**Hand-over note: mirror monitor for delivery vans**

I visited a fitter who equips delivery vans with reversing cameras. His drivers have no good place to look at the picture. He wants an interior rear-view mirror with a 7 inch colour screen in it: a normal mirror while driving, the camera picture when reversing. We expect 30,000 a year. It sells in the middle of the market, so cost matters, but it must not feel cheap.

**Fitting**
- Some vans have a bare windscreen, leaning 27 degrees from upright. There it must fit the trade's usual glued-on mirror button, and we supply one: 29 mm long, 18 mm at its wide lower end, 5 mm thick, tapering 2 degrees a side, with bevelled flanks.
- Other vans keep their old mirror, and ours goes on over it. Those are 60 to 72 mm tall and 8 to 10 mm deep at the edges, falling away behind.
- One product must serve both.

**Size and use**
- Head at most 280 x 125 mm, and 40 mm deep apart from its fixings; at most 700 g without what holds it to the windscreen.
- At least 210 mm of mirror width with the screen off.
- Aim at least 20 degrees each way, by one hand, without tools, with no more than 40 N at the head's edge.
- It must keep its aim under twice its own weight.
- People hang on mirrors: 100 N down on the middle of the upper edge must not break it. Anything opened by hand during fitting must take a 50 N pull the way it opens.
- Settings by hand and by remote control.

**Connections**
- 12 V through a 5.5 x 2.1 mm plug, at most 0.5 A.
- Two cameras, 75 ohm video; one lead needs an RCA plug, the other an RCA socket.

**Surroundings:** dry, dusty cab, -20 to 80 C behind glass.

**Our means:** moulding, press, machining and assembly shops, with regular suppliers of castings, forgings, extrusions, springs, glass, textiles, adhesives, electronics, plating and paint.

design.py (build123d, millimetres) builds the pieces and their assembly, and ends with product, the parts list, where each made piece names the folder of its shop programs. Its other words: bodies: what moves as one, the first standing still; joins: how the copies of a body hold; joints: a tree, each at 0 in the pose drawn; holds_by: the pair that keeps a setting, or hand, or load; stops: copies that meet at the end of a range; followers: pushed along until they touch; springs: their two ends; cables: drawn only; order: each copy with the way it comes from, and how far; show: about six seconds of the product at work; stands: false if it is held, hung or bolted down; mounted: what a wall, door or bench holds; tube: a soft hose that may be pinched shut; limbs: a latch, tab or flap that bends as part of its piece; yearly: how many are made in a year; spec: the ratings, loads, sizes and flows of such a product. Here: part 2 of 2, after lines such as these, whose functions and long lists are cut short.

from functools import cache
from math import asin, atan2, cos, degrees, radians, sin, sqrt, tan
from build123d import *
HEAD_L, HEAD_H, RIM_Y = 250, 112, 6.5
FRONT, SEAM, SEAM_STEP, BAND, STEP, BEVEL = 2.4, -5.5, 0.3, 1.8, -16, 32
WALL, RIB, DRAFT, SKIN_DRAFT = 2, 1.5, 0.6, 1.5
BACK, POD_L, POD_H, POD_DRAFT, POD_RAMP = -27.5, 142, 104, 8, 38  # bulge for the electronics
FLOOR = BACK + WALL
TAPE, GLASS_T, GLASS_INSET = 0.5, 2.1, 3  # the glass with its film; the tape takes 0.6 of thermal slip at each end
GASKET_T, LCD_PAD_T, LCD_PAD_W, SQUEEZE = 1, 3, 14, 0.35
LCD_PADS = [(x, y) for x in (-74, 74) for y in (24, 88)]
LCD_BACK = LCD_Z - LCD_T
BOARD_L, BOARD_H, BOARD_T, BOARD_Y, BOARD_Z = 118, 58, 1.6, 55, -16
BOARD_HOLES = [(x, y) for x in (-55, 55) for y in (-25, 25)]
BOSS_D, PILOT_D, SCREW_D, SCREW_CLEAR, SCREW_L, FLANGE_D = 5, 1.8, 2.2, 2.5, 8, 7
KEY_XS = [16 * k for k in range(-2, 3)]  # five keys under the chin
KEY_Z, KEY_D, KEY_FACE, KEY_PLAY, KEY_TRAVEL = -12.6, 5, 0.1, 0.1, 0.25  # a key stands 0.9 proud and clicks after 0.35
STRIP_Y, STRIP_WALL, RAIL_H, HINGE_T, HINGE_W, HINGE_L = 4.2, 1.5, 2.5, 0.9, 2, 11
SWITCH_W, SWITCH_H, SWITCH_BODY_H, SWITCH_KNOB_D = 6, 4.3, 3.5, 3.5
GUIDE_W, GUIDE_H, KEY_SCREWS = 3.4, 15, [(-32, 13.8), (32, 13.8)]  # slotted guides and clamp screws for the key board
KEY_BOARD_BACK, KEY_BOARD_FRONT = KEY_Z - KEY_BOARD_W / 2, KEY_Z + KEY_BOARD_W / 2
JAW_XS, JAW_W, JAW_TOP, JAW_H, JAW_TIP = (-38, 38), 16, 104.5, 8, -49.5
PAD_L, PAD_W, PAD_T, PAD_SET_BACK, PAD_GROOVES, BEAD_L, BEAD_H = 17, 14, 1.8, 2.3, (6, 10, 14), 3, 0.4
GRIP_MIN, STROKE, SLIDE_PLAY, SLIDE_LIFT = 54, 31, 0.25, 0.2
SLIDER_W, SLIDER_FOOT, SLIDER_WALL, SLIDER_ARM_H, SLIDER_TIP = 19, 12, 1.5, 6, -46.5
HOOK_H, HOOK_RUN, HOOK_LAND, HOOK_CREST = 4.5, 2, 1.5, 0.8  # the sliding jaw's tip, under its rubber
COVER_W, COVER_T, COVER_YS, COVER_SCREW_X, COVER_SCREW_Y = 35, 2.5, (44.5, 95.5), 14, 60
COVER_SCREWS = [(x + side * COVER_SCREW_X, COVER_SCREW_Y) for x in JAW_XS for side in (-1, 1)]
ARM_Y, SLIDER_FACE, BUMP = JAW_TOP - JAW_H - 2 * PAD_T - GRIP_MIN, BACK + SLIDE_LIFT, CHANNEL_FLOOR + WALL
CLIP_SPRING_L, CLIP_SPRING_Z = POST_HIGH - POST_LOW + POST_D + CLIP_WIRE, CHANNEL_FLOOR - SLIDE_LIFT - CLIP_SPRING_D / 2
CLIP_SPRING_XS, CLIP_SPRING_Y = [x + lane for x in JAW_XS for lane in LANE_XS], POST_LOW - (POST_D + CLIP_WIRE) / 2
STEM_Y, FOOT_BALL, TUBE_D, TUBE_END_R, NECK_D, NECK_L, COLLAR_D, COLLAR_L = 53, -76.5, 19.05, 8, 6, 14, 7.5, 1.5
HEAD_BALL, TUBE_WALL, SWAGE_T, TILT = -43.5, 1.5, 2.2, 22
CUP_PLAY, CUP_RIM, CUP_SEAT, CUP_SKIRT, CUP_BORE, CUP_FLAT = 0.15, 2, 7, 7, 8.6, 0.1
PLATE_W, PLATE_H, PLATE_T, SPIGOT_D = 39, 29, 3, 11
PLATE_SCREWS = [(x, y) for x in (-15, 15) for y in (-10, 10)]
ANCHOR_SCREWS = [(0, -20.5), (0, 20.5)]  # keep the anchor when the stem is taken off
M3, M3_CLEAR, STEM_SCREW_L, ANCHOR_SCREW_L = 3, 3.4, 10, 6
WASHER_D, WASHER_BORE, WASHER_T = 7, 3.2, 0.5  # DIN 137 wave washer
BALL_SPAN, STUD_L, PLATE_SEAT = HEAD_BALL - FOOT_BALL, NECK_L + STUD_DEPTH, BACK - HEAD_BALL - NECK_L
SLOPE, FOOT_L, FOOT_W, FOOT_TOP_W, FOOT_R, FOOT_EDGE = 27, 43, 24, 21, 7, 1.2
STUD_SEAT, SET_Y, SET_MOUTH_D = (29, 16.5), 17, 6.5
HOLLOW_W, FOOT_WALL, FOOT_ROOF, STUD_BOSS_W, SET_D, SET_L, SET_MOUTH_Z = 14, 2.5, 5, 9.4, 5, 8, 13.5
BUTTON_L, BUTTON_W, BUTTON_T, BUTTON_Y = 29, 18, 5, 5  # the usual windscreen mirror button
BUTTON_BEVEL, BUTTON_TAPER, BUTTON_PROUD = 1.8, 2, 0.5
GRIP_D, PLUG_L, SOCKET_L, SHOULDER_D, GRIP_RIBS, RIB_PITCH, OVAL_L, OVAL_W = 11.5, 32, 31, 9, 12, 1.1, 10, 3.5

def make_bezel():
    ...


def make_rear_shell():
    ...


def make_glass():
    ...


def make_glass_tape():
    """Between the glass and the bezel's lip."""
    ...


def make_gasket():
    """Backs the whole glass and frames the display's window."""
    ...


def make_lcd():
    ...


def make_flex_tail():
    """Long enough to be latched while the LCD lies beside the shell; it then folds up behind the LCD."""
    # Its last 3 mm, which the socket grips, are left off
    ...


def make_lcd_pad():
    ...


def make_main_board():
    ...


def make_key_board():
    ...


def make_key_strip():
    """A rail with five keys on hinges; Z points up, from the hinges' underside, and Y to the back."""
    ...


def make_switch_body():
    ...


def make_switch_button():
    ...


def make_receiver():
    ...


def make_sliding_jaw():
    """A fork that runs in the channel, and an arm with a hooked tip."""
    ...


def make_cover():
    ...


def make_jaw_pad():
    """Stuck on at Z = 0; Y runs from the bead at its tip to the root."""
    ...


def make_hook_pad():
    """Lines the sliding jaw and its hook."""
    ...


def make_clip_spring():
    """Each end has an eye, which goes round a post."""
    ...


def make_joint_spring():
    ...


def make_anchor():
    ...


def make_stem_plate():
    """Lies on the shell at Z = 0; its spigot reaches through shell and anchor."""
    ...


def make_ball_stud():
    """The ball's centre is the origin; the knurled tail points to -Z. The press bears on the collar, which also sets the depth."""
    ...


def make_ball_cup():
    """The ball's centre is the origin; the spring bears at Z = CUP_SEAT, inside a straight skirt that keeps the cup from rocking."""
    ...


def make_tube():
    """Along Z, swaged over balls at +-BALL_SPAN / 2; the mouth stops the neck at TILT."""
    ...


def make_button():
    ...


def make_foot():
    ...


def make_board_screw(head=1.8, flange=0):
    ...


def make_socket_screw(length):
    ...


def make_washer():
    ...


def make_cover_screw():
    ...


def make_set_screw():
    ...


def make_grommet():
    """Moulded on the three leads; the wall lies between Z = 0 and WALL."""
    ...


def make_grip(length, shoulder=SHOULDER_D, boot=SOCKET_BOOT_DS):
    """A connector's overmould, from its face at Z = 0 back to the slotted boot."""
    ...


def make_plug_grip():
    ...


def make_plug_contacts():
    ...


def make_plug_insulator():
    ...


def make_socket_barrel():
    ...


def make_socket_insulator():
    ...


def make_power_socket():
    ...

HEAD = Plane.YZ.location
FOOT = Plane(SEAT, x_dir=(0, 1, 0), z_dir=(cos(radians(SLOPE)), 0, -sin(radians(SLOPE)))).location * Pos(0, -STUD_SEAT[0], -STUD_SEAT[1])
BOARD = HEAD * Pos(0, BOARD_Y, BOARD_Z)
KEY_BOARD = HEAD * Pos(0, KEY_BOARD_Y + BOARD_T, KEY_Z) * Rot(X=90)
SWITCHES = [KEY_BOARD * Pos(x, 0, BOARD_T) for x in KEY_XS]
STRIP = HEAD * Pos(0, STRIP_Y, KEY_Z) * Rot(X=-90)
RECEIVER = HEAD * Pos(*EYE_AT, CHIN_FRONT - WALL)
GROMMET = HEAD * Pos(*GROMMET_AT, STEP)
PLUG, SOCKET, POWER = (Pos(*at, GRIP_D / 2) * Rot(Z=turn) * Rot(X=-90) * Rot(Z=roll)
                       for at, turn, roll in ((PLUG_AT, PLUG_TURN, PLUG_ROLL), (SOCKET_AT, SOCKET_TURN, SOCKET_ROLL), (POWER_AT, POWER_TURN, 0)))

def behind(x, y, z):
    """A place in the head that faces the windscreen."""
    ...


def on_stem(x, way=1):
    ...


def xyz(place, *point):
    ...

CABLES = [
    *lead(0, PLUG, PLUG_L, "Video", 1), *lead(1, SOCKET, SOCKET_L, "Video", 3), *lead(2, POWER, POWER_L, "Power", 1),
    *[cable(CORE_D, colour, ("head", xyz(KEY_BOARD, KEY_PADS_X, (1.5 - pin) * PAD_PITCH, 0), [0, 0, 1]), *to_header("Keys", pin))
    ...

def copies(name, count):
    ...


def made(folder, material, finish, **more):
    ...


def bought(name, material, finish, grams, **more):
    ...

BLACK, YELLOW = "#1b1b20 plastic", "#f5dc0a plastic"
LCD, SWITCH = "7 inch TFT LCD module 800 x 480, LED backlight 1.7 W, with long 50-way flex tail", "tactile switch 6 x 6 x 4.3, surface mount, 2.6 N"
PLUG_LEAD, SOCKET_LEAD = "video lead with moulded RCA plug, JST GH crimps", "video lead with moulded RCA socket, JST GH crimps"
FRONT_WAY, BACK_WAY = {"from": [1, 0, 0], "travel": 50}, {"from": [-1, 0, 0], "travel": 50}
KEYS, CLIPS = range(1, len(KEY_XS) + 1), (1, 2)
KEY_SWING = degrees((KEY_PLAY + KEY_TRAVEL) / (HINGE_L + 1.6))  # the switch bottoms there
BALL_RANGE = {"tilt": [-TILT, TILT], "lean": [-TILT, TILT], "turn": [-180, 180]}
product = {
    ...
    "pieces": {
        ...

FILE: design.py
        "Button": made("button", "sintered stainless steel", "stainless steel"),
        "Mirror glass": bought("half-silvered blue mirror glass, 2 mm, cut to shape, with a black ink border and a clear 0.1 mm splinter-holding film behind", "glass", "#9cc8e6 clear glass", 118),
        "LCD": bought(LCD, "glass", "#eef0f2 plastic", 130),
        "Flex tail": bought(LCD, "PET", "orange plastic", 1, flexible=True),
        "Switch body": bought(SWITCH, "PA6", "black plastic", 0.25),
        "Switch button": bought(SWITCH, "acetal (POM)", "grey plastic", 0.025),

        "Infrared receiver": bought("infrared receiver 38 kHz, 3 mm, 3.3 V, on three wires with a JST GH plug", "epoxy", "black plastic", 0.2),
        "Grommet": bought("strain relief grommet for a 10 mm hole, moulded on three 3 mm leads", "rubber", "black rubber", 1),
        "Plug grip": bought(PLUG_LEAD, "PVC", YELLOW, 4),
        "Plug contacts": bought(PLUG_LEAD, "brass", "chrome", 1.5),
        "Plug insulator": bought(PLUG_LEAD, "PP", "black plastic", 0.1),
        "Socket grip": bought(SOCKET_LEAD, "PVC", YELLOW, 4),
        "Socket barrel": bought(SOCKET_LEAD, "brass", "chrome", 1.5),
        "Socket insulator": bought(SOCKET_LEAD, "PP", "#a07a3c plastic", 0.2),
        "Power socket": bought("two-core power lead with moulded DC socket 5.5 x 2.1, 12 V 2 A, JST PH plug", "PVC", "red plastic", 4),
        "Board screw": {"bought": f"TAPPING {SCREW_D}x{SCREW_L}"},
        "Key screw": bought(f"washer-head thread-forming screw for plastics {SCREW_D} x {SCREW_L}", "steel", "zinc steel", 0.4,
                            threads=[{"male": True, "d": SCREW_D, "pitch": -0.8, "from": [0, 0, 0], "to": [0, 0, -SCREW_L]}]),
        "Cover screw": bought(f"countersunk thread-forming screw for plastics {SCREW_D} x {SCREW_L}", "steel", "blackened steel", 0.2,
                              threads=[{"male": True, "d": SCREW_D, "pitch": -0.8, "from": [0, 0, -SCREW_D / 2], "to": [0, 0, -SCREW_L]}]),
        "Stem screw": {"bought": f"ISO7380 M{M3}x{STEM_SCREW_L}", "finish": "blackened steel"},
        "Anchor screw": {"bought": f"ISO7380 M{M3}x{ANCHOR_SCREW_L}", "finish": "blackened steel"},
        "Wave washer": {"bought": f"DIN137 M{M3}", "finish": "blackened steel"},
        "Set screw": {"bought": f"ISO4026 M{SET_D}x{SET_L}", "finish": "blackened steel"},  # with a locking patch on its thread
    },
    "bodies": {
        "foot": ["Button-1", "Foot-1", "Set screw-1", "Ball stud-1"],
        "tube": ["Tube-1", "Joint spring-1"],
        **{f"cup {k}": [f"Ball cup-{k}"] for k in (1, 2)},
        "head": ["Rear shell-1", "Bezel-1", "Mirror glass-1", "Glass tape-1", "Gasket-1", "LCD-1", "Flex tail-1", "Main board-1", "Key board-1", "Key strip-1",
                 "Infrared receiver-1", "Grommet-1", "Anchor-1", "Stem plate-1", "Ball stud-2", *copies("LCD pad", 4), *copies("Switch body", 5),
                 *copies("Cover", 2), *copies("Jaw pad", 2), *copies("Clip spring", 4), *copies("Board screw", 4), *copies("Cover screw", 4),
                 *copies("Key screw", 2), *copies("Stem screw", 4), *copies("Anchor screw", 2), *copies("Wave washer", 6)],
        **{f"jaw {k}": [f"Sliding jaw-{k}", f"Hook pad-{k}"] for k in CLIPS},
        **{f"button {k}": [f"Switch button-{k}"] for k in KEYS},
    },
    "joins": [
        ["Ball stud-1", "Foot-1", "press"], ["Ball stud-2", "Stem plate-1", "press"],  # knurled tails in reamed holes
        ["Bezel-1", "Rear shell-1", "snap"], ["Grommet-1", "Rear shell-1", "snap"],
        *[[name, "Key board-1", "solder"] for name in copies("Switch body", 5)],
        # Tape, gasket and pads are self-adhesive
        ["Glass tape-1", "Bezel-1", "glue"], ["Mirror glass-1", "Glass tape-1", "glue"], ["Gasket-1", "Mirror glass-1", "glue"],
        *[[name, "LCD-1", "glue"] for name in copies("LCD pad", 4)],
        *[[f"Jaw pad-{k}", "Rear shell-1", "glue"] for k in CLIPS],
        *[[f"Hook pad-{k}", f"Sliding jaw-{k}", "glue"] for k in CLIPS],
    ],
    "joints": [
        {"name": "stem", "type": "ball", "on": "foot", "moves": "tube", "at": [FOOT_BALL, 0, STEM_Y], "axis": [1, 0, 0], "range": BALL_RANGE, "holds_by": ["Tube-1", "Ball stud-1"]},
        {"name": "aim", "type": "ball", "on": "tube", "moves": "head", "at": [HEAD_BALL, 0, STEM_Y], "axis": [1, 0, 0], "range": BALL_RANGE, "holds_by": ["Tube-1", "Ball stud-2"]},
        # The cups float on the spring, and move only to take up wear
        *[{"name": f"cup {k} float", "type": "slide", "on": "tube", "moves": f"cup {k}", "at": [x, 0, STEM_Y], "axis": [way, 0, 0], "range": [0, 1]} for k, x, way in ((1, FOOT_BALL, 1), (2, HEAD_BALL, -1))],
        *[{"name": f"clip {k}", "type": "slide", "on": "head", "moves": f"jaw {k}", "at": xyz(HEAD, x, ARM_Y, CLIP_SPRING_Z), "axis": [0, 0, -1], "range": [0, STROKE]} for k, x in zip(CLIPS, JAW_XS)],
        *[{"name": f"switch {k}", "type": "slide", "on": "head", "moves": f"button {k}", "at": xyz(place, 0, 0, SWITCH_H), "axis": [0, 0, 1], "range": [0, KEY_TRAVEL]} for k, place in zip(KEYS, SWITCHES)],
    ],
    "stops": [{"joint": f"clip {k}", "at": at, "between": [f"Sliding jaw-{k}", "Rear shell-1"]} for k in CLIPS for at in (0, STROKE)],
    "limbs": [{"name": f"key {k}", "of": "Key strip-1", "box": [[x - HINGE_L + 0.1, -2.6, -5], [x + 3, 2.6, 3]], "at": xyz(STRIP, x - HINGE_L + 0.1, 0, HINGE_T / 2), "axis": [1, 0, 0],
               "range": [0, KEY_SWING]} for k, x in zip(KEYS, KEY_XS)],
    "followers": [{"joint": f"switch {k}", "between": [f"Switch button-{k}", f"key {k}"], "toward": -1} for k in KEYS]
    + [{"joint": f"cup {k} float", "between": [f"Ball cup-{k}", f"Ball stud-{k}"], "toward": -1} for k in (1, 2)],
    "springs": [{"copy": f"Clip spring-{k}", "from": [f"jaw {(k + 1) // 2}", xyz(HEAD, x, CLIP_SPRING_Y, CLIP_SPRING_Z)],
                 "to": ["head", xyz(HEAD, x, CLIP_SPRING_Y + CLIP_SPRING_L, CLIP_SPRING_Z)]} for k, x in enumerate(CLIP_SPRING_XS, 1)]
    + [{"copy": "Joint spring-1", "from": ["cup 1", [FOOT_BALL + CUP_SEAT, 0, STEM_Y]], "to": ["cup 2", [HEAD_BALL - CUP_SEAT, 0, STEM_Y]]}],
    "cables": CABLES,
    "order": [
        {"put": ["Rear shell-1"]},
        {"put": ["Anchor-1"], **FRONT_WAY},
        {"put": ["Wave washer-5", "Wave washer-6"], **BACK_WAY},
        {"put": copies("Anchor screw", 2), **BACK_WAY},
        # The springs go in hanging on the jaws' posts; their upper eyes are then drawn up the open slots on to the shell's posts
        {"put": copies("Clip spring", 4), **BACK_WAY},
        {"put": copies("Sliding jaw", 2), **BACK_WAY},
        {"put": copies("Cover", 2), "path": [[-0.5, 0, 0], [-40, 0, 0]]},
        {"put": copies("Cover screw", 4), **BACK_WAY},
        {"put": copies("Jaw pad", 2), **BACK_WAY},
        {"put": copies("Hook pad", 2), "path": [[0, 0, 0.5], [0.3, 0, 8], [-40, 0, 0]]},
        {"put": ["Key strip-1"], "path": [[0, 0, 3.6], [40, 0, 0]]},
        {"group": "keys", "steps": [{"put": ["Key board-1"]}, {"put": copies("Switch body", 5) + copies("Switch button", 5), "from": [0, 0, -1], "travel": 10}]},
        {"put": ["@keys"], **FRONT_WAY},
        {"put": copies("Key screw", 2), **FRONT_WAY},
        {"put": ["Infrared receiver-1"], **FRONT_WAY},
        # The grommet and the three connectors are one harness, whose two small plugs pass through the hole
        {"put": ["Grommet-1"], **BACK_WAY},
        {"put": ["Power socket-1"], **BACK_WAY},
        {"put": ["Socket grip-1", "Socket barrel-1", "Socket insulator-1"], **BACK_WAY},
        {"put": ["Plug grip-1", "Plug contacts-1", "Plug insulator-1"], **BACK_WAY},
        {"put": ["Main board-1"], **FRONT_WAY},
        {"put": copies("Board screw", 4), **FRONT_WAY},  # then leads, keys and receiver are plugged in
        {"group": "display", "steps": [{"put": ["LCD-1", "Flex tail-1"]}, {"put": copies("LCD pad", 4), **BACK_WAY}]},
        {"put": ["@display"], **FRONT_WAY},  # its tail is latched first, while it lies face down below the chin
        {"group": "front", "steps": [{"put": ["Bezel-1"]}, *[{"put": [name], **BACK_WAY} for name in ("Glass tape-1", "Mirror glass-1", "Gasket-1")]]},
        {"put": ["@front"], **FRONT_WAY},
        {"group": "stem", "steps": [
            {"put": ["Ball stud-1"]}, {"put": ["Tube-1"], "from": [1, 0, 0], "travel": 70},
            *[{"put": [name], "from": [1, 0, 0], "travel": 70} for name in ("Ball cup-1", "Joint spring-1", "Ball cup-2", "Ball stud-2")],
            # The tube is now swaged over the bare, greased balls, tried for torque and painted; a fork behind each collar presses its stud home
            {"put": ["Foot-1"], **BACK_WAY}, {"put": ["Stem plate-1"], **FRONT_WAY}]},
        {"put": ["@stem"], **BACK_WAY},
        {"put": copies("Wave washer", 4), "from": [-1, 0, 0], "travel": 100},
        {"put": copies("Stem screw", 4), "from": [-1, 0, 0], "travel": 100},
        # In the van the button is glued on first, and the foot slides down over it
        {"put": ["Button-1"], "from": list(-FOOT.y_axis.direction), "travel": FOOT_L},
        {"put": ["Set screw-1"], "from": list(FOOT.z_axis.direction), "travel": 14},
    ],
    "show": [
        {"move": {"aim.tilt": -18, "stem.lean": 8}, "seconds": 1},
        {"move": {"aim.tilt": 15, "aim.lean": -8}, "seconds": 1.2},
        {"move": {"aim.tilt": 0, "aim.lean": 0, "stem.lean": 0}, "seconds": 0.8},
        {"move": {"key 1": KEY_SWING}, "seconds": 0.3},
        {"light": True, "seconds": 1},
        {"move": {"key 1": 0, "clip 1": STROKE, "clip 2": STROKE}, "seconds": 1},
        {"move": {"clip 1": 0, "clip 2": 0}, "seconds": 0.7},
    ],
    "stands": False,
    "mounted": ["Button-1"],
    "spec": {"volts": 12, "watts": 4, "size": [None, 250, 110], "grams": 635,
             "loads": [{"on": "Rear shell-1", "newtons": 100, "way": [0, 0, -1], "at": xyz(HEAD, 0, HEAD_H, SEAM - 1)},  # a hand that hangs on the head
                       *[{"joint": f"clip {k}", "newtons": 50} for k in CLIPS]]},  # fingers that pull a jaw against its stop
}

if __name__ == "__main__":
    jaw, cover, jaw_pad, hook_pad = make_sliding_jaw(), make_cover(), make_jaw_pad(), make_hook_pad()
    clip_spring, lcd_pad, key_screw = make_clip_spring(), make_lcd_pad(), make_board_screw(1.6, FLANGE_D)
    stud, cup, switch_body, switch_button = make_ball_stud(), make_ball_cup(), make_switch_body(), make_switch_button()
    board_screw, cover_screw, washer = make_board_screw(), make_cover_screw(), make_washer()
    stem_screw, anchor_screw = make_socket_screw(STEM_SCREW_L), make_socket_screw(ANCHOR_SCREW_L)
    slope = tan(radians(DRAFT))

    assembly = Compound(children=[
        HEAD * make_rear_shell(),  # Rear shell-1

        HEAD * make_bezel(),  # Bezel-1
        HEAD * make_glass(),  # Mirror glass-1
        HEAD * make_glass_tape(),  # Glass tape-1
        HEAD * Pos(Z=-GLASS_T - GASKET_T) * make_gasket(),  # Gasket-1
        HEAD * make_lcd(),  # LCD-1
        HEAD * make_flex_tail(),  # Flex tail-1
        *[behind(x, y, LCD_BACK) * lcd_pad for x, y in LCD_PADS],  # LCD pad
        BOARD * make_main_board(),  # Main board-1
        *[BOARD * Pos(x, y, BOARD_T) * board_screw for x, y in BOARD_HOLES],  # Board screw
        KEY_BOARD * make_key_board(),  # Key board-1
        *[HEAD * Pos(x, y, KEY_BOARD_FRONT) * key_screw for x, y in KEY_SCREWS],  # Key screw
        *[place * switch_body for place in SWITCHES],  # Switch body
        *[place * switch_button for place in SWITCHES],  # Switch button
        STRIP * make_key_strip(),  # Key strip-1
        RECEIVER * make_receiver(),  # Infrared receiver-1
        *[HEAD * Pos(X=x) * jaw for x in JAW_XS],  # Sliding jaw
        *[HEAD * Pos(x, CLIP_SPRING_Y, CLIP_SPRING_Z) * Rot(X=-90) * clip_spring for x in CLIP_SPRING_XS],  # Clip spring
        *[behind(x, 0, BACK) * cover for x in JAW_XS],  # Cover
        *[behind(x, y, BACK - COVER_T) * cover_screw for x, y in COVER_SCREWS],  # Cover screw
        *[HEAD * Pos(x, JAW_TOP - JAW_H - PAD_SET_BACK * slope, JAW_TIP + PAD_SET_BACK) * Rot(X=90 + DRAFT) * jaw_pad for x in JAW_XS],  # Jaw pad
        *[HEAD * Pos(x, ARM_Y, SLIDER_TIP + HOOK_LAND) * Rot(Z=180) * Rot(X=90) * hook_pad for x in JAW_XS],  # Hook pad
        HEAD * Pos(0, STEM_Y, FLOOR) * make_anchor(),  # Anchor-1
        behind(0, STEM_Y, BACK) * make_stem_plate(),  # Stem plate-1
        *[behind(x, STEM_Y + y, BACK - PLATE_T) * washer for x, y in PLATE_SCREWS],  # Wave washer
        *[behind(x, STEM_Y + y, BACK) * washer for x, y in ANCHOR_SCREWS],  # Wave washer
        *[behind(x, STEM_Y + y, BACK - PLATE_T - WASHER_T) * stem_screw for x, y in PLATE_SCREWS],  # Stem screw
        *[behind(x, STEM_Y + y, BACK - WASHER_T) * anchor_screw for x, y in ANCHOR_SCREWS],  # Anchor screw
        on_stem(FOOT_BALL) * stud,  # Ball stud-1
        on_stem(HEAD_BALL, -1) * stud,  # Ball stud-2
        on_stem(FOOT_BALL) * cup,  # Ball cup-1
        on_stem(HEAD_BALL, -1) * cup,  # Ball cup-2
        on_stem(FOOT_BALL + CUP_SEAT) * make_joint_spring(),  # Joint spring-1
        on_stem(FOOT_BALL + BALL_SPAN / 2) * make_tube(),  # Tube-1
        FOOT * make_foot(),  # Foot-1
        FOOT * make_button(),  # Button-1
        FOOT * Pos(0, SET_Y, BUTTON_T - BUTTON_PROUD + SET_L) * make_set_screw(),  # Set screw-1
        GROMMET * make_grommet(),  # Grommet-1
        PLUG * make_plug_grip(),  # Plug grip-1
        PLUG * make_plug_contacts(),  # Plug contacts-1
        PLUG * make_plug_insulator(),  # Plug insulator-1
        SOCKET * make_grip(SOCKET_L),  # Socket grip-1
        SOCKET * make_socket_barrel(),  # Socket barrel-1
        SOCKET * make_socket_insulator(),  # Socket insulator-1
        POWER * make_power_socket(),  # Power socket-1
    ])
